We equip server and network rooms, and need a plain power strip that feeds a rack's equipment from one supply cord.
It is a passive 1U rack power distribution unit: one C20 inlet, eight C13 outlets, and no switch, meter or fuse. A 16 A breaker upstream protects it.

1. Rack: 19-inch, 1U. Hole columns are 465.1 mm apart, with M6 holes at 15.875 mm pitch. The opening between posts is 450 mm. Height must not pass 44.45 mm, nor width 482.6 mm. Overall depth is 50 mm at most.
2. Mass: 0.7 kg at most, as one person holds it while driving the screws.
3. Outlets: IEC 60320 C13, 10 A each, all on the front. Plug pins are 4 x 2 mm, the outer two 14 mm apart and earth 4 mm off their line. The plug's shroud needs a groove of 30 x 22 mm outside and 23 x 15.8 mm inside.
4. Inlet: IEC 60320 C20, on the same face. Recess 29 x 21 mm, 20 mm deep; pins 6 x 2 mm, the outer two 13 mm apart and earth 8 mm off their line. Earth must make first and break last.
5. Duty: 200 to 230 V, 50/60 Hz, 16 A in total, continuously, in air from -5 to 45 °C, with no forced air flow.
6. Handling: a plug pulls out of an outlet with 10 to 50 N. Any outlet withstands a push of 100 N and a pull of 50 N; the inlet, 100 N and 60 N.
7. Safety: a 12 mm test finger reaches no live metal. Earth resistance from the inlet to every outlet and to all exposed metal is 0.1 ohm at most.
8. Service: swapped whole and dead, from the outlet side, with a screwdriver. Nothing inside is serviced.
9. Volume: 30,000 a year. The maker is a moulding and press shop; its moulds may have two slides at most.

# The design

Height rules this job. A C13 groove is 30 mm tall, and everything that holds it has to fit within 44.45 mm. The loads are modest: 100 N in and 50 N out at any outlet, 60 N out at the inlet. The worst place is the outlet nearest an end, because one ear then takes most of the load. Electrically, 16 A has to reach eight outlets without help from a fan.

**A case that can be filled from the end**

My first thought is a closed aluminium tube with nine windows, and sockets snapped in from the front. It loses on wiring. Eight outlets wired together on the bench can't pass through separate windows, so the joints would have to be made inside the tube. One long front moulding loses too: it needs a 425 mm mould, and a shrinkage error of only 0.1% changes its length by 0.4 mm.

I choose an open channel with a hooked track along each lip. Short front plates slide in from the end and carry the sockets, so the whole outlet row can be soldered first and then slid home.

The channel could be folded from steel. At 1 mm, about 130 mm of developed width x 425 mm weighs 0.43 kg. An aluminium extrusion of about 240 mm² weighs 0.27 kg. With the rest of the strip at about 0.31 kg, steel gives 0.74 kg and misses the limit. Steel of 0.8 mm would pass, but it has no tracks or screw ports, and those would become extra pieces. The extrusion, 6063-T6, has them in its section.

The height adds up from the socket. The flange is 34 mm and its seat 34.5 mm. Two 2 mm strips of plate make 38.5 mm, and clearance makes a 39.1 mm opening. Lips of 1.45 mm and walls of 1.15 mm beside the tracks bring it to 44.3 mm, or 44.4 mm with powder coat. That leaves 0.05 mm, so the extrusion's tolerance must lie below nominal.

Each end is closed by one piece of 2 mm galvanised steel, bent outward into the slotted rack ear. A separate cap and ear would double the count. Two thread-forming screws per ear run into ports in the extrusion. The ports are open along one side, so the section has no enclosed hollow.

**Thirteen plates that must not rattle**

The row holds four blanks, the inlet carrier, four outlet carriers and four narrow spacers, 425 mm in all. Each has tongues in the tracks and two rails behind them. The rails are pointed and 0.04 mm over length, so the ears crush the row by 0.52 mm. They reach 5 mm deep because the ear's bend only meets the housing's end plane 4.1 mm behind the front. A plain 3.5 mm plate would only meet the curve of the bend.

Polycarbonate shrinks more than aluminium. From 20 to -5 °C the row loses about 425 x 42e-6 x 25 = 0.45 mm against the housing, nearly all the squeeze. So at every seam a lip on one plate reaches 1.5 mm beyond its end, behind the neighbour. The row may loosen in the cold, but no seam opens.

Two blanks between inlet and outlets give 60 mm for the leads and terminals. The blank at the inlet end covers the earth screw, 6 mm from the housing's end, where a hand can reach the nut before the ear goes on.

**Eight outlets on three conductors**

I mould the outlets in pairs, 23.5 mm apart. Eight single outlets at 32 mm would fill the same 256 mm and leave more room between plugs, but even without the spacers they need eight more mouldings per strip. The price of pairing is that plug bodies wider than 23.5 mm can't sit side by side in one pair.

Flange, cups and bosses are one polycarbonate moulding. Barbs on its two end walls use the two slides we are allowed. The carrier's arms snap in front of them: 0.6 mm of deflection on an arm 9.5 mm long and 1.2 mm thick strains it 1.5 x 1.2 x 0.6 / 9.5² = 1.2%. A push goes through the flange into the plate, whose support in the housing begins 1.5 mm outside the flange's edge.

The contacts are formed from 0.8 mm phosphor bronze, tinned. Their leaves stand 1.43 mm apart, so a 2 mm pin spreads each by about 0.28 mm. I estimate 8 N a leaf, still to be tested. Six leaves x 8 N x 0.3 friction gives about 14 N to pull a plug.

Wiring the outlets in a chain would take 21 short links with 42 ends. Three straight busbars need 24 joints. Each bar is tinned copper, 6.3 x 0.8 mm, and its end serves as a standard push-on tab. The contacts' tails pass under small bridges lanced in the bar, which are crimped and then soldered. At 16 A the plain bar carries 16 / 5.04 = 3.2 A/mm², and 3.5 A/mm² across the slopes of a bridge.

A cover of glass-filled PBT shuts the contacts in and combs the bars apart. PBT takes the soldering heat better than polycarbonate. The bars keep 4.6 mm between them, bridges included. The line contacts' tails stand 4.25 mm from the nearest screw port, with a 0.4 mm polycarbonate liner between.

The inlet is also PBT, moulded round three nickel-plated brass pins. The power pins stand 15 mm from the recess floor and the earth pin 18 mm, so earth leads by 3 mm.

**Making and assembling it**

At 30,000 a year, moulds and progressive dies are justified for everything repeated. The housing is sawn, drilled and coated, with tracks and earth point masked. The liner and labels are die cut. Screws, nut, toothed washers, terminals and wire are bought.

Contacts go into each shell from behind, the cover follows, and three studs are heat-staked. The shells snap into their carriers. The outlets and spacers are lined up in a fixture, and the bars are pressed on, crimped and soldered. The leads are soldered to the inlet. Then the liner, the last spacer and the outlet row slide into the housing. With the row's end at the mouth, the three terminals are pushed on; two blanks and the inlet follow. The earth screw is fitted, then the end blanks, ears and labels. Continuity, polarity, earth bond and insulation are tested on every strip.

**Check against the brief**

1. Rack: met, except for the slots and the height, which is to be tested on coated housings: it is 44.4 mm at nominal size, only 0.05 mm under the limit. The extrusion may have no plus tolerance, nor the coat over 0.075 mm a face. Width is 482 mm of 482.6 mm, and depth about 44.5 mm of 50 mm with labels. Behind the ears it is at most about 432 mm wide. The slots take M6 on 465.1 mm, but allow only 0.45 mm outward on each side. EIA-310's ±1.6 mm needs 0.8 mm, so they must reach 0.35 mm further out.
2. Mass: met, 0.58 kg of 0.7 kg.
3. Outlets: met by size for the eight C13, their pin spacing and the groove. Draft narrows a cup by 0.35 mm down to its floor: 30 x 22 mm at the mouth would leave only 29.65 x 21.65 mm there. So the cups are 30.35 x 22.35 mm at the mouth, and 30 x 22 mm is left down to the root radius. The shell keeps its outside, so its outer walls are 1.03 mm thick, and the wall between the two of a pair is 1.15 mm at the mouth. The chamfers there are 0.3 mm and leave 0.55 mm of that wall at the face; 0.5 mm chamfers would leave only 0.15 mm. The fit is still to be tested with a gauge, and the 10 A with item 5. Wide plugs in a pair are the weak spot, open until the buyer gives their width; above 23.5 mm the pitch must grow.
4. Inlet: met, C20, recess 29.05 x 21.05 mm at its floor, 20 mm deep, pins 6 x 2 mm, 13 mm apart, earth 8 mm off and leading by 3 mm.
5. Duty: to be tested for temperature rise. A bar loses at most 16² x 0.87 mΩ = 0.22 W; I estimate about 2 W for the whole strip.
6. Handling: withdrawal is to be tested, about 14 N expected. Push and pull are met by calculation. With 100 N on the end outlet, one ear takes 86 N (85 N from the inlet); 86 x 11.5 / 29.1 = 34 MPa at its bend, and DX51D's tensile strength is at least 270 MPa. With 50 N out, the nearer arm takes 37 N on a 0.6 x 9 mm barb face, 7 MPa. It acts 1.1 mm off the root's middle: 37 x 1.1 / 2.4 + 37 / 12 = 20 MPa, a third of polycarbonate's yield. At the inlet, 60 N out puts 30 N on each arm, 5.6 MPa.
7. Safety: finger access is met; the contacts' tips lie 5.5 mm behind the outlet face, behind 4.8 x 2.5 mm slots. The inlet's pins are bare only with the cord out, and then dead. Earth resistance is to be tested. Bar and leads add only a few milliohms, so the joints decide. Toothed washers bite into the housing's bare floor, and through the coat of each ear.
8. Service: met. Unplugging the supply cord makes it dead, then four M6 screws are undone from the outlet side.
9. Volume and tooling: met for tooling, with no mould over two slides. Press and mould capacity for 30,000 a year is to be worked out.

design.py (build123d, millimetres) builds the pieces and their assembly, and ends with product, the parts list, where each made piece names the folder of its shop programs. Its other words: bodies: what moves as one, the first standing still; joins: how the copies of a body hold; cables: drawn only; order: each copy with the way it comes from, and how far; stands: false if it is held, hung or bolted down; mounted: what a wall, door or bench holds; set: formed after fitting; yearly: how many are made in a year; spec: the ratings, loads, sizes and flows of such a product; tools: tool points with their payload.

FILE: design.py
"""Basic 1U rack power strip: one C20 inlet feeds eight C13 outlets, 230 V 16 A. It has no fuse, and needs a 16 A breaker upstream."""
from math import cos, radians, sin, tan

from build123d import *

# The strip's own frame, seen from the outlet side: x to the right, y up, z out of the front face.

WIDTH, HEIGHT, DEPTH = 482, 44.3, 44.4  # 44.4 high over the powder coat

# Housing
LENGTH, BACK_H = 425, 39
STEP_FROM, STEP_TO = 27, 33  # depths between which the sides step in
FRONT_R, STEP_R, BACK_R = 1, 4, 1
OPENING = 39.1  # between the lips
WALL, LIP_T, TRACK = 1.5, 1.2, (42, 2.4)  # wall, lips and the track behind them
RAIL_W, RAIL_H, RAIL_PLAY = 1.1, 1.5, 0.3  # the plates' rails run in grooves behind the track, and keep the channel from spreading
PORT_Y, PORT_DEPTH, PORT_D, PORT_WALL, PORT_STEM, PORT_OPEN = 16.5, 24.5, 2.3, 1.3, 2, 60  # screw ports
LAND_W, LAND_T = 10, 2.2  # thicker strip of the back wall, under the earth screw
EARTH_X = -LENGTH / 2 + 6
HEAD_D, COUNTERSINK, EARTH_HOLE = 5.5, 6.3, 3.4  # for the heads of ISO 7046 M3 and ISO 7050 ST2.9

# Ears: 19-inch rack, 1U (EIA-310), for M6 screws on 465.1 x 31.75
EAR_H, EAR_T, EAR_BEND, EAR_R, EAR_SET = 43.65, 2, 1.6, 6, 0.5
EAR_REACH = (WIDTH - LENGTH) / 2
SLOT_L, SLOT_W, SLOT_SPAN, SLOT_PITCH = 17.5, 6.6, 472, 31.75 / 2
SLOT_Z = (SLOT_SPAN - LENGTH - SLOT_L) / 2
EAR_HOLE, EAR_SINK = 4.2, 6.9  # two countersunk screws in each leg, on toothed cone washers that bond the ear

# Front plates
BLANK_L, SPACER_L, INLET_CARRIER_L, OUTLET_CARRIER_L = 30, 5, 49, 59
FACE_H, SEAM, EDGE = 38.5, 0.15, 0.3
PLATE_T, TONGUE_T, TONGUE_SPAN, LEAD_IN = 3.5, 2.2, 41.4, 0.3
CRUSH = 0.04  # each plate's pointed rails are so much over its length: the ears squeeze the 13 plates by 0.5, and hold them tight
LAP, LAP_T = 1.5, 1.3  # at each seam a lip of one plate reaches behind the other
SKIN, SKIRT_W, SKIRT_T, SKIRT_R, SKIRT_DEPTH = 2, 35.6, 1.2, 1, 9  # a blank's wall, and the skirt behind blanks and carriers
FLANGE_T, FLANGE_R, FLANGE_GAP = 2, 0.5, 0.25
FIT, END_PLAY = 0.2, 0.1  # play across and along the way of a plug
DRAFT, ROOT_R = 0.5, 0.5
TWINS, TWIN_PITCH = 4, OUTLET_CARRIER_L + SPACER_L
INLET_X = -LENGTH / 2 + BLANK_L + INLET_CARRIER_L / 2
ROW_X = INLET_X + INLET_CARRIER_L / 2 + 2 * BLANK_L
TWIN_X = [ROW_X + OUTLET_CARRIER_L / 2 + i * TWIN_PITCH for i in range(TWINS)]
END_BLANK_X = (LENGTH - BLANK_L) / 2
BLANK_X = [-END_BLANK_X, ROW_X - 1.5 * BLANK_L, ROW_X - BLANK_L / 2, END_BLANK_X]
LATCH_W, LATCH_T, LATCH_DEPTH, BARB, BARB_LAND, BARB_L = 10, 1.2, 13, 0.6, 1, 5  # snap arms of the carriers, and the barbs they catch
LATCH_TIP_W = LATCH_W - 1

# Twin outlet: IEC 60320 C13 (sheet F), for pins of 4 x 2, 14 apart, earth 4 off
OUTLET_FLANGE, OUTLET_PITCH = (50, 34), 23.5
CORE, CORE_KEY, CORE_R, CORE_EDGE = (15.8, 23), 4.8, 3, 0.8
CUP, CUP_KEY, CUP_R, KEY_R, MOUTH = (22.35, 30.35), 6.8, 4.5, 2, 0.3  # draft leaves 22 x 30 at the floor
POLE_PITCH, EARTH_OFF, PIN_SLOT, FUNNEL = 7, 4, (4.8, 2.5), 0.3
SEAT = 19.5  # depth at which the contacts stand: their tips lie 5.5 behind the face, for reinforced insulation at 250 V
CUP_WALL, CUP_FLOOR, CORE_WALL, CHAMBER_R, PARTITION, RIB_X, PAD_H = 1.025, 1.5, 1.2, 1.4, 1.1, -2.7, 1.8
SHELL_DEPTH = SEAT + PAD_H
CUP_DEPTH = SHELL_DEPTH - CUP_FLOOR
OUTLET_SHELL = (OUTLET_PITCH + CUP[0] + 2 * CUP_WALL, CUP[1] + 2 * CUP_WALL)
OUTLET_X = (-OUTLET_PITCH / 2, OUTLET_PITCH / 2)
POLES = [(EARTH_OFF / 2, POLE_PITCH), (-EARTH_OFF / 2, 0), (EARTH_OFF / 2, -POLE_PITCH)]  # line, earth, neutral
TWIN_POLES = [(at + x, y) for at in OUTLET_X for x, y in POLES]

# Back cover of a twin outlet
COVER, COVER_T, COVER_R, COMB_T = (OUTLET_SHELL[0], 24), 1.5, 1, 1.2
STUD_D, STUD_PITCH, STUD_HEAD = 2.4, 20.2, (4, 1.2)

# Contact and busbar
STRIP_T, STRIP_R = 0.8, 1.6
CLIP_W, CLIP_H, LEAF_W, LEAF_X, RELIEF, RELIEF_R = 5.6, 3.2, 6, 1, 0.1, 1  # the leaves' middle lies LEAF_X beside the pin's
LEAF_ROOT, THROAT_Z, THROAT, FLARE, FLARE_L = 5.7, 12.2, 1.2, 30, 1.8
LEAF_Y, SPINE_X = (CLIP_W - STRIP_T) / 2, -(LEAF_W / 2 + RELIEF + STRIP_R + STRIP_T / 2)
TAIL_L, TAIL_CORNER, TAIL_HOLE, TAIL_SLOT = 12.5, 1, 1.8, (LEAF_W + 2 * FIT, STRIP_T + 2 * FIT)
BUS_W, BUS_T, TAB_L, TAB_CORNER, TAB_HOLE, TAB_HOLE_X = 6.3, 0.8, 7.5, 1, 1.7, 4.5  # the bar's end is a DIN 46244 push-on tab 6.3 x 0.8
BUS_L, BUS_DEPTH, FIRST_BRIDGE = 255, 29, 26
BRIDGE_L, BRIDGE_W, BRIDGE_OPEN, DIMPLE_D, DIMPLE_H = 11.5, BUS_W / 3, 0.4, 1.2, 0.4
BRIDGE_X = [FIRST_BRIDGE + n * TWIN_PITCH + k * OUTLET_PITCH for n in range(TWINS) for k in range(2)]
BUS_X = [TWIN_X[0] + OUTLET_X[0] + x + LEAF_X - FIRST_BRIDGE for x, _ in POLES]
BUS_Y = [y + LEAF_Y - (STRIP_T + BUS_T) / 2 for _, y in POLES]

# Inlet: IEC 60320 C20, recess 29 x 21, pins 6 x 2, 13 apart, earth 8 off and 3 longer
INLET_FLANGE, RECESS, RECESS_R, RECESS_DEPTH, RECESS_MOUTH = (35, 27), (29.4, 21.4), 3, 20, 0.5
PIN_W, PIN_T, PIN_PITCH, PIN_OFF, PIN_TIP = 6, 2, 13, 8, 1
NOSE_T, NOSE_ANGLE = 0.8, 20  # both flat faces taper to the nose, and wedge the cord's contacts open
POWER_PIN, EARTH_PIN = (15, 14, 1), (18, 18.5, 2)  # length of blade and of solder tail, and number of eyes
EYE_D, EYE_IN, EYE_PITCH = 2.6, 3, 4.5  # a solder eye for each lead, how far from the end the first lies
INLET_WALL, INLET_FLOOR, SLEEVE_H, NOTCH = 1.7, 2, 2.5, (0.8, 2)  # the notches key the pins in their sleeves
INLET_SHELL = [v + 2 * INLET_WALL for v in RECESS]
NOTCH_Z = -(INLET_FLOOR + SLEEVE_H) / 2
PIN_XY = [(-PIN_PITCH / 2, -PIN_OFF / 2), (0, PIN_OFF / 2), (PIN_PITCH / 2, -PIN_OFF / 2)]  # line, earth, neutral
PIN_SIZES = [POWER_PIN, EARTH_PIN, POWER_PIN]
PIN_PLACES = [Pos(x, y, -RECESS_DEPTH) for x, y in PIN_XY]

# Liner, earth bond and leads
LINER_L, LINER_W, LINER_H, LINER_T, LINER_R, LINER_NOTCH = LENGTH - 1.3, 27.8, 20.5, 0.4, 2, (22, 12)
FLOOR_Z = LAND_T - DEPTH
WASHER_T, RING_T, BARREL_D, BARREL_X, BARREL_L = 0.4, 0.8, 4, 6, 5
LEAD_D = 3.4  # 2.5 mm2
PUSH_ON, PUSH_ON_L, PUSH_ON_D = (12, 9.4, 4.6), 22, 5.6  # sleeve over the tab, whole length, and sleeve over the crimp

# Labels
FILM, LABEL_R = 0.1, 1
BARCODE, BARCODE_X = (10, 35), LENGTH / 2 - 5
STICKER_D, STICKER_XY = 10, (EARTH_X + 0.5, 8.5)
RATING, RATING_DEPTH = (41, 15), 21.5  # on the ear at the inlet end, where it seals the two screws


def rearward(depth=0):
    """A sketch plane at that depth behind the front face, looking to the back."""
    return Plane((0, 0, -depth), x_dir=(1, 0, 0), z_dir=(0, 0, -1))


def side_line(height, front):
    """Corners of the upper side, from the front to the back: (y, z)."""
    step = (HEIGHT - BACK_H) / 2
    return [(height / 2, -front), (height / 2, -STEP_FROM), (height / 2 - step, -STEP_TO), (height / 2 - step, -DEPTH)]


def housing_section():
    """An open channel with a hooked track behind each lip and two screw ports."""
    side = side_line(HEIGHT, 0)
    inner, mouth = HEIGHT / 2 - WALL, (PORT_WALL + PORT_D) * tan(radians(PORT_OPEN / 2))
    groove, ledge = TONGUE_SPAN / 2 - RAIL_W - RAIL_PLAY, -LIP_T - TRACK[1]
    with BuildSketch() as outside:
        Polygon(*[(-y, z) for y, z in side], *side[::-1], align=None)
        for (_, z), r in zip(side, (FRONT_R, STEP_R, STEP_R, BACK_R)):
            fillet(outside.vertices().filter_by_position(Axis.Y, z - 0.01, z + 0.01), r)
    with BuildSketch() as section:
        add(outside.sketch)
        offset(outside.sketch, -WALL, mode=Mode.SUBTRACT)
        Rectangle(OPENING, 3 * WALL, mode=Mode.SUBTRACT)
        with Locations((0, -LIP_T)):
            Rectangle(*TRACK, align=(Align.CENTER, Align.MAX), mode=Mode.SUBTRACT)
        with Locations((0, -DEPTH + WALL)):
            Trapezoid(LAND_W + 2 * (LAND_T - WALL), LAND_T - WALL, 45, align=(Align.CENTER, Align.MIN))
        for s in (1, -1):
            with Locations((s * (groove - LIP_T + HEIGHT / 2) / 2, ledge)):
                RectangleRounded(HEIGHT / 2 - groove + LIP_T, RAIL_H + LIP_T, 0.4, align=(Align.CENTER, Align.MAX))
            with Locations((s * (groove + TRACK[0] / 2) / 2, ledge)):
                Rectangle(TRACK[0] / 2 - groove, 2 * RAIL_H, mode=Mode.SUBTRACT)
            with Locations((s * (inner + PORT_Y) / 2, -PORT_DEPTH)):
                Rectangle(inner - PORT_Y, PORT_STEM)
            with Locations((s * PORT_Y, -PORT_DEPTH)):
                Circle(PORT_D / 2 + PORT_WALL)
                Circle(PORT_D / 2, mode=Mode.SUBTRACT)
                Polygon((0, 0), (-mouth, -PORT_WALL - PORT_D), (mouth, -PORT_WALL - PORT_D), align=None, mode=Mode.SUBTRACT)
    return section.sketch


def make_housing():
    with BuildPart() as housing:
        with BuildSketch(Plane.YZ):
            add(housing_section())
        extrude(amount=LENGTH / 2, both=True)
        with Locations(Pos(EARTH_X, 0, -DEPTH) * Rot(180, 0, 0)):
            CounterSinkHole(EARTH_HOLE / 2, COUNTERSINK / 2, LAND_T + 1, 90)
    return housing.part


def make_ear():
    """The leg closes the housing's end at z = 0; the slotted flange stands out from its front edge."""
    side = side_line(EAR_H, EAR_SET)
    with BuildPart() as ear:
        with BuildSketch(Plane.YZ) as bent:
            front, back = -EAR_SET, -EAR_SET - EAR_T
            Polygon((-DEPTH, 0), (front, 0), (front, EAR_REACH), (back, EAR_REACH), (back, EAR_T), (-DEPTH, EAR_T), align=None)
            fillet(bent.vertices().sort_by_distance((back, EAR_T, 0))[0], EAR_BEND)
            fillet(bent.vertices().sort_by_distance((front, 0, 0))[0], EAR_BEND + EAR_T)
        extrude(amount=EAR_H / 2, both=True)
        fillet(ear.edges().filter_by(Axis.Y).group_by(Axis.Z)[-1], EAR_R)
        with BuildSketch() as leg:
            Polygon(*[(-x, y) for x, y in side], *side[::-1], align=None)
            fillet(leg.vertices().group_by(Axis.Y)[0], BACK_R)
        extrude(amount=EAR_REACH, mode=Mode.INTERSECT)
        with BuildSketch(Plane.XZ):
            with Locations((0, SLOT_Z)), GridLocations(SLOT_PITCH, 0, 3, 1):
                SlotOverall(SLOT_L, SLOT_W, rotation=90)
        extrude(amount=EAR_SET + EAR_T, mode=Mode.SUBTRACT)
        with Locations((PORT_Y, -PORT_DEPTH, EAR_T), (-PORT_Y, -PORT_DEPTH, EAR_T)):
            CounterSinkHole(EAR_HOLE / 2, EAR_SINK / 2, EAR_T, 90)
    return ear.part


def plate(length):
    """A front plate, its face at z = 0, with a tongue and a rail for each of the housing's tracks; their ends lead in."""
    lip = PLATE_T - TONGUE_T
    with BuildPart() as body:
        with BuildSketch(Plane.XY.offset(-PLATE_T)) as back:
            Rectangle(length - SEAM, TONGUE_SPAN)
            chamfer(back.vertices(), LEAD_IN)
        extrude(amount=PLATE_T, taper=DRAFT)
        for s in (1, -1):
            with BuildSketch(Plane.XZ.offset(s * FACE_H / 2)):
                Rectangle(2 * length, 2 * lip)
                with Locations((0, -lip)), GridLocations(length, 0, 2, 1):
                    RegularPolygon(2 * LEAD_IN, 4)
            extrude(amount=s * PLATE_T, mode=Mode.SUBTRACT)
        chamfer(body.edges().group_by(Axis.Z)[-1], EDGE)
        with BuildSketch(rearward(PLATE_T)) as rails:
            with GridLocations(0, TONGUE_SPAN - RAIL_W, 1, 2):
                Rectangle(length + CRUSH, RAIL_W)
            chamfer(rails.vertices(), LEAD_IN)
        extrude(amount=RAIL_H, taper=DRAFT)
    return body.part


def skirted(length, skin, lips):
    """A front plate that is stiffened by a skirt behind it, and is skin thick within that.
    At the ends in lips (-1, 1) a lip stands out from the skirt; at the others the skirt stands back for the neighbour's."""
    end = (length - SEAM) / 2
    left, right = (end if s in lips else end - LAP - FIT for s in (-1, 1))
    with BuildPart() as body:
        add(plate(length))
        with BuildSketch(rearward(PLATE_T)), Locations(((right - left) / 2, 0)):
            RectangleRounded(left + right, SKIRT_W, SKIRT_R + SKIRT_T)
        extrude(amount=SKIRT_DEPTH - PLATE_T, taper=DRAFT)
        root = end - SKIRT_R - SKIRT_T
        lip = [(root, 0), (end, 0), (end, -END_PLAY), (end + LAP, -LEAD_IN), (end + LAP, -LAP_T), (root, -LAP_T)]
        for s in lips:
            with BuildSketch(Plane.XZ):
                Polygon(*[(s * x, z - PLATE_T) for x, z in lip[::-s]], align=None)
            extrude(amount=SKIRT_W / 2 - FIT, both=True)
        with BuildSketch(Plane.XY.offset(-SKIRT_DEPTH)), Locations(((right - left) / 2, 0)):
            RectangleRounded(left + right + SEAM - 2 * SKIRT_T, SKIRT_W - 2 * SKIRT_T, SKIRT_R)
        extrude(amount=SKIRT_DEPTH - skin, taper=DRAFT, mode=Mode.SUBTRACT)
    return body.part


def make_blank():
    with BuildPart() as blank:
        add(skirted(BLANK_L, SKIN, [-1]))
        fillet(blank.faces().filter_by(Axis.Z).sort_by_distance((0, 0, -SKIN))[0].edges(), ROOT_R)
    return blank.part


def make_spacer():
    return plate(SPACER_L)


def carrier(length, flange, shell, lips):
    """A plate with a flush seat for a flange. Two arms lean in behind its window, and snap in front of the socket's barbs."""
    root = shell[0] / 2 + BARB + FIT
    with BuildPart() as frame:
        add(skirted(length, PLATE_T, lips))
        with BuildSketch(rearward()):
            RectangleRounded(*(v + 2 * FLANGE_GAP for v in flange), FLANGE_R + FLANGE_GAP)
        extrude(amount=FLANGE_T, taper=DRAFT, mode=Mode.SUBTRACT)
        with BuildSketch(rearward(FLANGE_T)):
            RectangleRounded(*(v + 2 * FIT for v in shell), RECESS_R + INLET_WALL)
            Rectangle(2 * root, LATCH_W)
        extrude(amount=PLATE_T - FLANGE_T, mode=Mode.SUBTRACT)
        for s in (1, -1):
            with BuildSketch(rearward(PLATE_T)), Locations((s * (root + LATCH_T / 2), 0)):
                Rectangle(LATCH_T, LATCH_W)
            with BuildSketch(rearward(LATCH_DEPTH)), Locations((s * (shell[0] + LATCH_T) / 2, 0)):
                Rectangle(LATCH_T, LATCH_TIP_W)
            loft()
    return frame.part


def make_outlet_carrier():
    return carrier(OUTLET_CARRIER_L, OUTLET_FLANGE, OUTLET_SHELL, [-1, 1])


def make_inlet_carrier():
    return carrier(INLET_CARRIER_L, INLET_FLANGE, INLET_SHELL, [])


def flange_and_barbs(flange, shell):
    """What holds a socket in its carrier: the flange in front, and a ramped barb on each end wall."""
    wall, catch = shell[0] / 2, -LATCH_DEPTH - END_PLAY
    with BuildPart() as holds:
        with BuildSketch(Plane.XZ):
            Polygon((wall - BARB, catch), (wall - BARB, catch - BARB_L), (wall + BARB, catch - BARB_LAND), (wall + BARB, catch), align=None)
        extrude(amount=LATCH_TIP_W / 2, both=True)
        mirror(about=Plane.YZ)
        with BuildSketch(Plane.XY.offset(-FLANGE_T)):
            RectangleRounded(*flange, FLANGE_R)
        extrude(amount=FLANGE_T, taper=DRAFT)
    return holds.part


def keyed(size, key, radius, grow=0):
    """The C13 outline: two corners cut off on the earth side, two rounded."""
    with BuildSketch() as outline:
        Rectangle(*size)
        chamfer(outline.vertices().group_by(Axis.X)[0], key)
        fillet(outline.vertices().group_by(Axis.X)[-1], radius)
        fillet(outline.vertices().sort_by(Axis.X)[:4], KEY_R)
        if grow:
            offset(amount=grow)
    return outline.sketch


def outlet_room():
    """The two grooves that take the plugs' shrouds, each round its boss."""
    with BuildPart() as room:
        with BuildSketch(rearward()), GridLocations(OUTLET_PITCH, 0, 2, 1):
            add(keyed(CUP, CUP_KEY, CUP_R))
        extrude(amount=CUP_DEPTH, taper=DRAFT)
        with BuildSketch(Plane.XY.offset(-CUP_DEPTH)), GridLocations(OUTLET_PITCH, 0, 2, 1):
            add(keyed(CORE, CORE_KEY, CORE_R))
        extrude(amount=CUP_DEPTH, taper=DRAFT, mode=Mode.SUBTRACT)
        fillet(room.edges().group_by(Axis.Z)[0], ROOT_R)
    return room.part


def chambers(ribbed):
    """The section of a boss's three contact chambers; a rib ends over each contact's spine, and holds it when the plug is pulled."""
    with BuildSketch() as section:
        add(keyed(CORE, CORE_KEY, CHAMBER_R + CORE_WALL, -CORE_WALL))
        with GridLocations(0, POLE_PITCH, 1, 2):
            Rectangle(CORE[0], PARTITION, mode=Mode.SUBTRACT)
        if ribbed:
            with Locations([(x + RIB_X, y) for x, y in POLES]):
                Rectangle(CORE[0], PARTITION, align=(Align.MAX, Align.CENTER), mode=Mode.SUBTRACT)
    return section.sketch


def make_outlet_shell(staked=True):
    """Flange, cups and bosses are one moulding. The contacts go in from behind, and three studs are heat-staked over the cover."""
    with BuildPart() as shell:
        add(flange_and_barbs(OUTLET_FLANGE, OUTLET_SHELL))
        with BuildSketch(rearward(FLANGE_T)):
            with GridLocations(OUTLET_PITCH, 0, 2, 1):
                add(keyed(CUP, CUP_KEY, CUP_R, CUP_WALL))
            for grow in (ROOT_R, -ROOT_R):  # rounds the notches between the cups
                offset(amount=grow)
        extrude(amount=SHELL_DEPTH - FLANGE_T, taper=DRAFT)
        add(outlet_room(), mode=Mode.SUBTRACT)
        left, flange, right = shell.faces().group_by(Axis.Z)[-1].sort_by(Axis.X)
        chamfer([edge for rim in flange.inner_wires() for edge in rim.edges()], MOUTH)
        chamfer(left.edges() + right.edges(), CORE_EDGE)
        for depth, ribbed in ((FLANGE_T, True), (SEAT - CLIP_H - END_PLAY, False)):
            with BuildSketch(Plane.XY.offset(-SHELL_DEPTH)), GridLocations(OUTLET_PITCH, 0, 2, 1):
                add(chambers(ribbed))
            extrude(amount=SHELL_DEPTH - depth, taper=DRAFT, mode=Mode.SUBTRACT)
        with BuildSketch(rearward()), Locations(*TWIN_POLES):
            Rectangle(*PIN_SLOT)
        extrude(amount=FLANGE_T, mode=Mode.SUBTRACT)
        with BuildSketch(rearward()), Locations(*TWIN_POLES):
            Rectangle(*(v + 2 * FUNNEL for v in PIN_SLOT))
        extrude(amount=FUNNEL, taper=45, mode=Mode.SUBTRACT)
        head_d, head_h = STUD_HEAD if staked else (STUD_D, STUD_HEAD[1] * (STUD_HEAD[0] / STUD_D) ** 2)
        for depth, d, height in ((SHELL_DEPTH, STUD_D, COVER_T), (SHELL_DEPTH + COVER_T, head_d, head_h)):
            with BuildSketch(rearward(depth)), GridLocations(STUD_PITCH, 0, 3, 1):
                Circle(d / 2)
            extrude(amount=height)
    return shell.part


def make_outlet_cover():
    """It shuts the chambers at z = 0. Its pads enter them, carry the contacts and lengthen the creepage; two combs seat and part the busbars."""
    seat = BUS_DEPTH - BUS_W / 2 - SHELL_DEPTH
    with BuildPart() as cover:
        with BuildSketch(Plane.XY.offset(-COVER_T)):
            RectangleRounded(*COVER, COVER_R)
        extrude(amount=COVER_T, taper=DRAFT)
        with BuildSketch(), Locations(*TWIN_POLES):
            RectangleRounded(CORE[0] - EARTH_OFF - 2 * (CORE_WALL + FIT), POLE_PITCH - PARTITION - 2 * FIT, CHAMBER_R)
            with Locations((2 * LEAF_X, LEAF_Y)):
                Rectangle(*TAIL_SLOT, mode=Mode.SUBTRACT)
        extrude(amount=PAD_H)
        with BuildSketch(Plane.XY.offset(-COVER_T)):
            with Locations(*TWIN_POLES), Locations((LEAF_X, LEAF_Y)):
                Rectangle(*TAIL_SLOT)
            with GridLocations(STUD_PITCH, 0, 3, 1):
                Circle((STUD_D + FIT) / 2)
        extrude(amount=COVER_T + PAD_H, mode=Mode.SUBTRACT)
        with BuildSketch(rearward(COVER_T)), GridLocations(COVER[0] - COMB_T, 0, 2, 1):
            Rectangle(COMB_T, COVER[1] - 2 * COVER_R)
        extrude(amount=seat + BUS_W / 2 - COVER_T, taper=DRAFT)
        with BuildSketch(Plane.YZ), Locations([(y, -seat) for y in BUS_Y]):
            Trapezoid(BUS_T + 2 * FIT + 2 * LEAD_IN, BUS_W / 2, 85, align=(Align.CENTER, Align.MAX))
        extrude(amount=COVER[0], both=True, mode=Mode.SUBTRACT)
    return cover.part

def leaf_line():
    """The middle of a leaf, (y, z): straight, leaning in to the throat, then flared to lead the pin in."""
    throat = (THROAT + STRIP_T) / 2
    return [(LEAF_Y, 0), (LEAF_Y, LEAF_ROOT), (throat, THROAT_Z), (throat + FLARE_L * sin(radians(FLARE)), THROAT_Z + FLARE_L * cos(radians(FLARE)))]

def band(points, thickness, radius):
    """The section of a strip that is bent along the points."""
    with BuildSketch() as section:
        with BuildLine():
            FilletPolyline(*points, radius=radius + thickness / 2)
        trace(line_width=thickness)
    return section.sketch


def make_contact():
    """Two leaves on a U-shaped clip. A round relief eases each where it leaves the clip; one runs on backward as the tail."""
    with BuildPart() as contact:
        with BuildSketch(Plane.YZ):
            add(band(leaf_line(), STRIP_T, STRIP_R))
        extrude(amount=LEAF_W / 2, both=True)
        mirror(about=Plane.XZ)
        with BuildSketch():
            add(band([(0, LEAF_Y), (SPINE_X, LEAF_Y), (SPINE_X, -LEAF_Y), (0, -LEAF_Y)], STRIP_T, STRIP_R))
        extrude(amount=CLIP_H)
        with BuildSketch(Plane.XZ), Locations((-LEAF_W / 2, CLIP_H + RELIEF_R)):
            Circle(RELIEF_R)
        extrude(amount=CLIP_W, both=True, mode=Mode.SUBTRACT)
        with BuildSketch(Plane.XZ.offset(-LEAF_Y)) as tail:
            Rectangle(LEAF_W, TAIL_L, align=(Align.CENTER, Align.MAX))
            chamfer(tail.vertices().group_by(Axis.Y)[0], TAIL_CORNER)
            with Locations((0, SEAT - BUS_DEPTH)):
                Circle(TAIL_HOLE / 2, mode=Mode.SUBTRACT)
        extrude(amount=STRIP_T / 2, both=True)
    return contact.part


def make_busbar(crimped=True):
    """5 mm2 of copper for 16 A, its underside at z = 0. Each tail is threaded under a lanced bridge;
    this is crimped shut, with a dimple driven into the tail's hole, and then soldered."""
    rise = BUS_T + STRIP_T + (0 if crimped else BRIDGE_OPEN)
    with BuildPart() as bar:
        with BuildSketch() as strip:
            Rectangle(BUS_L, BUS_W, align=(Align.MIN, Align.CENTER))
            chamfer(strip.vertices(), TAB_CORNER)
            with Locations((TAB_HOLE_X, 0)):
                Circle(TAB_HOLE / 2, mode=Mode.SUBTRACT)
        extrude(amount=BUS_T)
        for z, mode in ((BUS_T, Mode.ADD), (0, Mode.SUBTRACT)):
            with BuildSketch(Plane.XZ), Locations([(x, z) for x in BRIDGE_X]):
                Trapezoid(BRIDGE_L, rise, 45, align=(Align.CENTER, Align.MIN))
            extrude(amount=BRIDGE_W / 2, both=True, mode=mode)
        if crimped:
            for z, mode in ((rise, Mode.ADD), (rise + BUS_T, Mode.SUBTRACT)):
                with Locations([(x, 0, z - DIMPLE_H / 2) for x in BRIDGE_X]):
                    Cylinder(DIMPLE_D / 2, DIMPLE_H, mode=mode)
    return bar.part


def pin(length, tail, eyes):
    """A flat pin that stands on the recess's floor, z = 0."""
    with BuildPart() as blade:
        with BuildSketch(Plane.XZ) as outline:
            with Locations((0, -tail)):
                Rectangle(PIN_W, tail + length, align=(Align.CENTER, Align.MIN))
            chamfer(outline.vertices(), PIN_TIP)
            with Locations((0, NOTCH_Z)), GridLocations(PIN_W - NOTCH[0], 0, 2, 1):
                Rectangle(*NOTCH, mode=Mode.SUBTRACT)
            with Locations([(0, EYE_IN - tail + n * EYE_PITCH) for n in range(eyes)]):
                Circle(EYE_D / 2, mode=Mode.SUBTRACT)
        extrude(amount=PIN_T / 2, both=True)
        with BuildSketch(Plane.YZ), Locations((0, length)):
            Trapezoid(NOSE_T + 2 * (length + tail) * tan(radians(NOSE_ANGLE)), length + tail, 90 - NOSE_ANGLE, align=(Align.CENTER, Align.MAX))
        extrude(amount=PIN_W, both=True, mode=Mode.INTERSECT)
    return blade.part


def make_power_pin():
    return pin(*POWER_PIN)


def make_earth_pin():
    return pin(*EARTH_PIN)


def inlet_pins():
    return [place * pin(*size) for place, size in zip(PIN_PLACES, PIN_SIZES)]


def inlet_room():
    """The recess that takes the cord's connector."""
    with BuildPart() as room:
        with BuildSketch(rearward()):
            RectangleRounded(*RECESS, RECESS_R)
        extrude(amount=RECESS_DEPTH, taper=DRAFT)
        fillet(room.edges().group_by(Axis.Z)[0], ROOT_R)
    return room.part


def make_inlet_body():
    back = RECESS_DEPTH + INLET_FLOOR
    with BuildPart() as body:
        add(flange_and_barbs(INLET_FLANGE, INLET_SHELL))
        with BuildSketch(rearward(FLANGE_T)):
            RectangleRounded(*INLET_SHELL, RECESS_R + INLET_WALL)
        extrude(amount=back - FLANGE_T, taper=DRAFT)
        add(inlet_room(), mode=Mode.SUBTRACT)
        chamfer(body.faces().sort_by(Axis.Z)[-1].inner_wires()[0].edges(), RECESS_MOUTH)
        with BuildSketch(Plane.XY.offset(-back)), Locations(*PIN_XY):
            RectangleRounded(PIN_W + 2 * INLET_WALL, PIN_T + 2 * INLET_WALL, INLET_WALL)
        extrude(amount=-SLEEVE_H, taper=2)
        add(inlet_pins(), mode=Mode.SUBTRACT)
    return body.part


def make_liner():
    """Insulating film round the busbars, notched at the earth screw."""
    y, z = (LINER_W - LINER_T) / 2, LINER_T / 2
    with BuildPart() as liner:
        with BuildSketch(Plane.YZ):
            add(band([(-y, LINER_H), (-y, z), (y, z), (y, LINER_H)], LINER_T, LINER_R))
        extrude(amount=LINER_L / 2, both=True)
        with BuildSketch(), Locations((-LINER_L / 2, 0)):
            RectangleRounded(2 * LINER_NOTCH[0], LINER_NOTCH[1], LINER_R)
        extrude(amount=LINER_T, mode=Mode.SUBTRACT)
    return liner.part


def label(size):
    with BuildPart() as film:
        with BuildSketch():
            RectangleRounded(*size, LABEL_R)
        extrude(amount=FILM)
    return film.part


def make_barcode_label():
    return label(BARCODE)


def make_rating_label():
    return label(RATING)


def make_sticker():
    with BuildPart() as film:
        with BuildSketch():
            Circle(STICKER_D / 2)
        extrude(amount=FILM)
    return film.part


def countersunk_screw(d, length, point):
    """Cross-recessed; the top of the head at z = 0."""
    with BuildPart() as screw:
        with BuildSketch(Plane.XZ):
            Polygon((0, 0), (0, -length), (d / 2 - point / 2, -length), (d / 2, point - length), (d / 2, (d - COUNTERSINK) / 2),
                    (HEAD_D / 2, (HEAD_D - COUNTERSINK) / 2), (HEAD_D / 2, 0), align=None)
        revolve(axis=Axis.Z)
        for turn in (45, 135):
            with BuildSketch(Plane.XZ.rotated((0, 0, turn))):
                Polygon((-1.6, 0), (-0.4, -1.7), (0.4, -1.7), (1.6, 0), align=None)
            extrude(amount=0.35, both=True, mode=Mode.SUBTRACT)
    return screw.part


def make_ear_screw():
    return countersunk_screw(2.9, 13, 2)


def make_earth_screw():
    return countersunk_screw(3, 8, 0.4)


def make_toothed_washer():
    """Pressed flat by the nut."""
    with BuildPart() as washer:
        with BuildSketch():
            Circle(3)
            Circle(1.6, mode=Mode.SUBTRACT)
            with PolarLocations(3, 6):
                Rectangle(1.4, 1, mode=Mode.SUBTRACT)
        extrude(amount=WASHER_T)
    return washer.part


def make_cone_washer():
    """Pressed flat between an ear screw's head and its countersink; z = 0 is the top of the head."""
    with BuildPart() as washer:
        with BuildSketch(Plane.XZ):
            Polygon((1.6, 1.6 - EAR_SINK / 2), (3, 3 - EAR_SINK / 2), (3, 3 - COUNTERSINK / 2), (1.6, 1.6 - COUNTERSINK / 2), align=None)
        revolve(axis=Axis.Z)
        with PolarLocations(3, 6):
            Box(1.4, 0.6, 2 * EAR_T, mode=Mode.SUBTRACT)
    return washer.part


def make_push_on():
    """Crimped on a lead and sleeved all over; the tab's end lies at the origin, and a detent clicks into its hole."""
    with BuildPart() as receptacle:
        with BuildSketch(Plane.YZ.offset(TAB_L)):
            RectangleRounded(*PUSH_ON[1:], 1)
        extrude(amount=-PUSH_ON[0])
        with BuildSketch(Plane.YZ.offset(TAB_L - PUSH_ON[0])):
            Circle(PUSH_ON_D / 2)
            Circle(LEAD_D / 2, mode=Mode.SUBTRACT)
        extrude(amount=PUSH_ON[0] - PUSH_ON_L)
        Box(TAB_L, BUS_W, BUS_T, align=(Align.MIN, Align.CENTER, Align.CENTER), mode=Mode.SUBTRACT)
        with Locations((TAB_HOLE_X, 0, -BUS_T / 2)):
            Cylinder((TAB_HOLE - FIT) / 2, DIMPLE_H, align=(Align.CENTER, Align.CENTER, Align.MIN))
    return receptacle.part


def make_ring_terminal():
    with BuildPart() as terminal:
        with BuildSketch():
            Circle(3)
            Rectangle(BARREL_X + 1, 3, align=(Align.MIN, Align.CENTER))
            Circle(1.6, mode=Mode.SUBTRACT)
        extrude(amount=RING_T)
        with BuildSketch(Plane.YZ.offset(BARREL_X)), Locations((0, BARREL_D / 2)):
            Circle(BARREL_D / 2)
            Circle(BARREL_D / 2 - RING_T, mode=Mode.SUBTRACT)
        extrude(amount=BARREL_L)
    return terminal.part


def make_nut():
    with BuildPart() as nut:
        with BuildSketch():
            RegularPolygon(5.5 / 2, 6, major_radius=False)
            Circle(1.5, mode=Mode.SUBTRACT)
        extrude(amount=2.4)
    return nut.part


STRIP = Location(Plane((0, 0, HEIGHT / 2), x_dir=(-1, 0, 0), z_dir=(0, 1, 0)))  # the outlets face +y
BACK = STRIP * Pos(0, 0, -DEPTH)
ENDS = [STRIP * Location(Plane((s * LENGTH / 2, 0, 0), x_dir=(0, s, 0), z_dir=(s, 0, 0))) for s in (-1, 1)]
INLET = STRIP * Pos(INLET_X, 0, 0)
OUTLETS = [STRIP * Pos(x, 0, 0) for x in TWIN_X]
EAR_SCREWS = [end * Pos(y, -PORT_DEPTH, EAR_T) for end in ENDS for y in (-PORT_Y, PORT_Y)]
TABS = [STRIP * Pos(x, y, -BUS_DEPTH) * Rot(-90, 0, 0) for x, y in zip(BUS_X, BUS_Y)]
BOND = STRIP * Pos(EARTH_X, 0, FLOOR_Z)

if __name__ == "__main__":
    ear, ear_screw, blank, spacer = make_ear(), make_ear_screw(), make_blank(), make_spacer()
    outlet_carrier, outlet_shell, outlet_cover = make_outlet_carrier(), make_outlet_shell(), make_outlet_cover()
    contact, busbar, power_pin, washer = make_contact(), make_busbar(), make_power_pin(), make_toothed_washer()
    cone_washer, push_on = make_cone_washer(), make_push_on()
    assembly = Compound(children=[
        STRIP * make_housing(),  # Housing-1
        *[end * ear for end in ENDS],  # Ear
        *[at * ear_screw for at in EAR_SCREWS],  # Ear screw
        *[at * cone_washer for at in EAR_SCREWS],  # Cone washer
        *[STRIP * Pos(x, 0, 0) * Rot(0, 0, turn) * blank for x, turn in zip(BLANK_X, (180, 0, 0, 0))],  # Blank
        *[at * Pos(TWIN_PITCH / 2, 0, 0) * spacer for at in OUTLETS],  # Spacer
        *[at * outlet_carrier for at in OUTLETS],  # Outlet carrier
        *[at * outlet_shell for at in OUTLETS],  # Outlet shell
        *[at * Pos(0, 0, -SHELL_DEPTH) * outlet_cover for at in OUTLETS],  # Outlet cover
        *[at * Pos(x + LEAF_X, y, -SEAT) * contact for at in OUTLETS for x, y in TWIN_POLES],  # Contact
        *[at * Pos(0, 0, -BUS_T / 2) * busbar for at in TABS],  # Busbar
        *[at * push_on for at in TABS],  # Push-on terminal
        INLET * make_inlet_carrier(),  # Inlet carrier-1
        INLET * make_inlet_body(),  # Inlet body-1
        *[INLET * place * power_pin for place in PIN_PLACES[::2]],  # Power pin
        INLET * PIN_PLACES[1] * make_earth_pin(),  # Earth pin-1
        STRIP * Pos(0, 0, FLOOR_Z) * make_liner(),  # Liner-1
        BACK * Pos(EARTH_X, 0, 0) * Rot(180, 0, 0) * make_earth_screw(),  # Earth screw-1
        *[BOND * Pos(0, 0, z) * washer for z in (0, WASHER_T + RING_T)],  # Toothed washer
        BOND * Pos(0, 0, WASHER_T) * make_ring_terminal(),  # Ring terminal-1
        BOND * Pos(0, 0, 2 * WASHER_T + RING_T) * make_nut(),  # Earth nut-1
        BACK * Pos(BARCODE_X, 0, -FILM) * make_barcode_label(),  # Barcode label-1
        BACK * Pos(*STICKER_XY, -FILM) * make_sticker(),  # Sticker-1
        ENDS[0] * Pos(0, -RATING_DEPTH, EAR_T) * make_rating_label(),  # Rating label-1
    ])


def moulded(folder, material="PC V0"):
    return {"folder": folder, "material": material, "finish": "#242526 plastic"}


def lead(colour, *points):
    """A 2.5 mm2 lead through points and headings in the strip's frame."""
    frame = Plane(STRIP)
    return {"d": LEAD_D, "finish": colour + " plastic", "through": [
        ["frame", frame.from_local_coords(at), frame.from_local_coords(way) - frame.origin] for at, way in points]}


def outlet_steps(n):
    return {"group": f"outlet {n}", "steps": [
        {"put": [f"Outlet shell-{n}"]},
        {"put": [f"Contact-{6 * n - k}" for k in range(6)], "from": [0, -1, 0], "travel": 25},
        {"put": [f"Outlet cover-{n}"], "from": [0, -1, 0], "travel": 20},
        {"put": [f"Outlet carrier-{n}"], "from": [0, -1, 0], "travel": 40}]}


def lead_to_bus(colour, pole, way, *points):
    """From a pin's eye, which it leaves that way, through the points, into the push-on terminal of its busbar."""
    crimp = (BUS_X[pole] + TAB_L - (PUSH_ON[0] + PUSH_ON_L) / 2, BUS_Y[pole], -BUS_DEPTH)
    return lead(colour, (PIN_EYES[pole], way), *points, (crimp, ALONG))


PIN_EYES = [(INLET_X + x, y, EYE_IN - tail - RECESS_DEPTH) for (x, y), (_, tail, _) in zip(PIN_XY, PIN_SIZES)]
BOND_EYE = (*PIN_EYES[1][:2], PIN_EYES[1][2] + EYE_PITCH)
ALONG, UP, DOWN = (1, 0, 0), (0, 1, 0), (0, -1, 0)
EACH = range(1, TWINS + 1)

product = {
    "name": "1U basic rack PDU, C20 inlet, 8 x C13",
    "yearly": 30000,
    "pieces": {
        "Housing": {"folder": "housing", "material": "aluminium 6063-T6", "finish": "#1e1f20 paint"},  # powder coat, as on the ears
        "Ear": {"folder": "ear", "material": "galvanised steel DX51D", "finish": "#1e1f20 paint"},
        "Blank": moulded("blank"),
        "Spacer": moulded("spacer"),
        "Outlet carrier": moulded("outlet_carrier"),
        "Outlet shell": {**moulded("outlet_shell"), "set": True},
        "Outlet cover": moulded("outlet_cover", "PBT-GF30 V0"),  # like the inlet, it bears the soldering
        "Inlet carrier": moulded("inlet_carrier"),
        "Inlet body": moulded("inlet_body", "PBT-GF30 V0"),
        "Contact": {"folder": "contact", "material": "phosphor bronze", "finish": "tin"},
        "Busbar": {"folder": "busbar", "material": "copper", "finish": "tin", "set": True},
        "Power pin": {"folder": "power_pin", "material": "brass C260", "finish": "nickel"},
        "Earth pin": {"folder": "earth_pin", "material": "brass C260", "finish": "nickel"},
        "Liner": {"folder": "liner", "material": "PC V0", "finish": "white plastic"},
        "Barcode label": {"folder": "barcode_label", "material": "PET", "finish": "#b4b4b4 plastic"},
        "Sticker": {"folder": "sticker", "material": "PET", "finish": "#5b8cf0 plastic"},
        "Rating label": {"folder": "rating_label", "material": "PET", "finish": "white plastic"},
        "Ear screw": {"bought": "ISO 7050 ST2.9x13 countersunk tapping screw, cross recess, zinc plated", "material": "steel", "finish": "zinc steel",
                      "threads": [{"male": True, "d": 2.9, "pitch": -1.1, "from": [0, 0, -1.7], "to": [0, 0, -13]}]},
        "Earth screw": {"bought": "ISO 7046 M3x8 countersunk screw, cross recess", "material": "steel", "finish": "nickel",
                        "threads": [{"male": True, "d": 3, "pitch": 0.5, "from": [0, 0, -1.65], "to": [0, 0, -8]}]},
        "Toothed washer": {"bought": "DIN 6797 A3.2 toothed lock washer", "material": "steel", "finish": "zinc steel"},
        "Cone washer": {"bought": "DIN 6797 V3.2 countersunk toothed lock washer", "material": "steel", "finish": "zinc steel"},
        "Push-on terminal": {"bought": "6.3 x 0.8 push-on crimp receptacle for 2.5 mm2, 20 A, fully insulated", "material": "brass", "finish": "blue plastic", "grams": 1.2},
        "Ring terminal": {"bought": "DIN 46234 3-2.5 crimp ring terminal", "material": "copper", "finish": "tin"},
        "Earth nut": {"bought": "ISO4032 M3"},
    },
    "bodies": {"frame": ["Housing-1"]},
    "joins": [
        *[[f"Outlet shell-{n}", f"Outlet carrier-{n}", "snap"] for n in EACH],
        *[[f"Outlet shell-{n}", f"Outlet cover-{n}", "stake"] for n in EACH],
        *[[f"Contact-{k + 1}", f"Busbar-{k % 3 + 1}", how] for k in range(6 * TWINS) for how in ("crimp", "solder")],
        *[[f"Push-on terminal-{n}", f"Busbar-{n}", "snap"] for n in (1, 2, 3)],  # rolled springs grip the tab, and a detent holds it
        ["Inlet body-1", "Inlet carrier-1", "snap"],
        *[["Inlet body-1", name, "overmould"] for name in ("Power pin-1", "Power pin-2", "Earth pin-1")],
        ["Barcode label-1", "Housing-1", "glue"], ["Sticker-1", "Housing-1", "glue"], ["Rating label-1", "Ear-1", "glue"],
    ],
    "cables": [  # line, earth and neutral to the busbars, and the earth bond to the housing
        lead_to_bus("brown", 0, DOWN, ((INLET_X - 2, -10, -35), (1, 0, -1)), ((INLET_X + 14, -7, -39), (1, 0.4, 0)), ((INLET_X + 45, 7, -35), (1, 0.2, 0.4))),
        lead_to_bus("#8db600", 1, UP, ((INLET_X + 8, 9, -35), ALONG), ((INLET_X + 35, 2, -29), ALONG)),
        lead_to_bus("blue", 2, DOWN, ((INLET_X + 15, -9, -30), ALONG)),
        lead("#8db600", ((EARTH_X + BARREL_X + BARREL_L / 2, 0, FLOOR_Z + WASHER_T + BARREL_D / 2), ALONG), ((INLET_X - 9, 9, -31), ALONG), (BOND_EYE, DOWN)),
    ],
    "order": [  # the leads are soldered to the inlet on the bench, and pushed onto the busbars while the row's end stands at the housing's mouth
        *[outlet_steps(n) for n in EACH],
        {"group": "row", "steps": [
            {"put": ["@outlet 1"]},
            *[{"put": [name], "from": [-1, 0, 0], "travel": 30} for name in
              ["Spacer-1", "@outlet 2", "Spacer-2", "@outlet 3", "Spacer-3", "@outlet 4"]],
            {"put": ["Busbar-1", "Busbar-2", "Busbar-3"], "from": [0, -1, 0], "travel": 15},
            {"put": ["Push-on terminal-1", "Push-on terminal-2", "Push-on terminal-3"], "from": [1, 0, 0], "travel": 15}]},
        {"group": "inlet", "steps": [
            {"put": ["Power pin-1", "Power pin-2", "Earth pin-1"]},
            {"put": ["Inlet body-1"], "from": [0, 1, 0], "travel": 40},
            {"put": ["Inlet carrier-1"], "from": [0, -1, 0], "travel": 45}]},
        {"put": ["Housing-1"]},
        *[{"put": [name], "from": [1, 0, 0], "travel": LENGTH + 5} for name in ["Liner-1", "Spacer-4", "@row", "Blank-3", "Blank-2", "@inlet"]],
        {"put": ["Earth screw-1"], "from": [0, -1, 0], "travel": 15},
        *[{"put": [name], "from": [0, 1, 0], "travel": DEPTH} for name in ["Toothed washer-1", "Ring terminal-1", "Toothed washer-2", "Earth nut-1"]],
        {"put": ["Blank-1"], "from": [1, 0, 0], "travel": 35},
        {"put": ["Blank-4"], "from": [-1, 0, 0], "travel": 35},
        {"put": ["Ear-1"], "from": [1, 0, 0], "travel": 20},
        {"put": ["Cone washer-1", "Cone washer-2"], "from": [1, 0, 0], "travel": 10},
        {"put": ["Ear screw-1", "Ear screw-2"], "from": [1, 0, 0], "travel": 20},
        {"put": ["Ear-2"], "from": [-1, 0, 0], "travel": 20},
        {"put": ["Cone washer-3", "Cone washer-4"], "from": [-1, 0, 0], "travel": 10},
        {"put": ["Ear screw-3", "Ear screw-4"], "from": [-1, 0, 0], "travel": 20},
        {"put": ["Barcode label-1", "Sticker-1"], "from": [0, -1, 0], "travel": 10},
        {"put": ["Rating label-1"], "from": [1, 0, 0], "travel": 30},
    ],
    "stands": False,
    "mounted": ["Ear-1", "Ear-2"],
    "spec": {
        "size": [WIDTH, DEPTH, HEIGHT], "grams": 580, "volts": 230, "watts": 3680, "ip": 20,  # the watts pass through; under 2 stay as heat
        "mates": [["Ear-1", "rack 19 1U"], ["Outlet shell-1", "C13"], ["Inlet body-1", "C20"]],
        "swap": {"pull": [0, 1, 0], "grip": "Ear-1", "tools": True},  # cords out first, then four M6 rack screws, which are left out
        "amps": {"Busbar-1": 16, "Busbar-3": 16, "Power pin-1": 16, "Contact-1": 10},
        "live": {name: 230 for name in ["Power pin-1", "Power pin-2", "Busbar-1", "Busbar-3", *[f"Contact-{k + 1}" for k in range(6 * TWINS) if k % 3 != 1]]},
        # a hand's push and pull on a plug, for a moment; the cover takes the friction of the pins as they go in
        "loads": [{"on": "Outlet shell-2", "newtons": 100, "way": [0, -1, 0], "at": [-TWIN_X[1] - OUTLET_X[0], 0, HEIGHT / 2]},
                  {"on": "Outlet shell-3", "newtons": 50, "way": [0, 1, 0], "at": [-TWIN_X[2] - OUTLET_X[0], 0, HEIGHT / 2]},
                  {"on": "Outlet cover-1", "newtons": 50, "way": [0, -1, 0], "at": [-TWIN_X[0] - OUTLET_X[0], -SEAT, HEIGHT / 2]},
                  *[{"on": "Inlet body-1", "newtons": newtons, "way": [0, way, 0], "at": [-INLET_X, -RECESS_DEPTH, HEIGHT / 2]} for newtons, way in ((100, -1), (60, 1))]],
    },
}
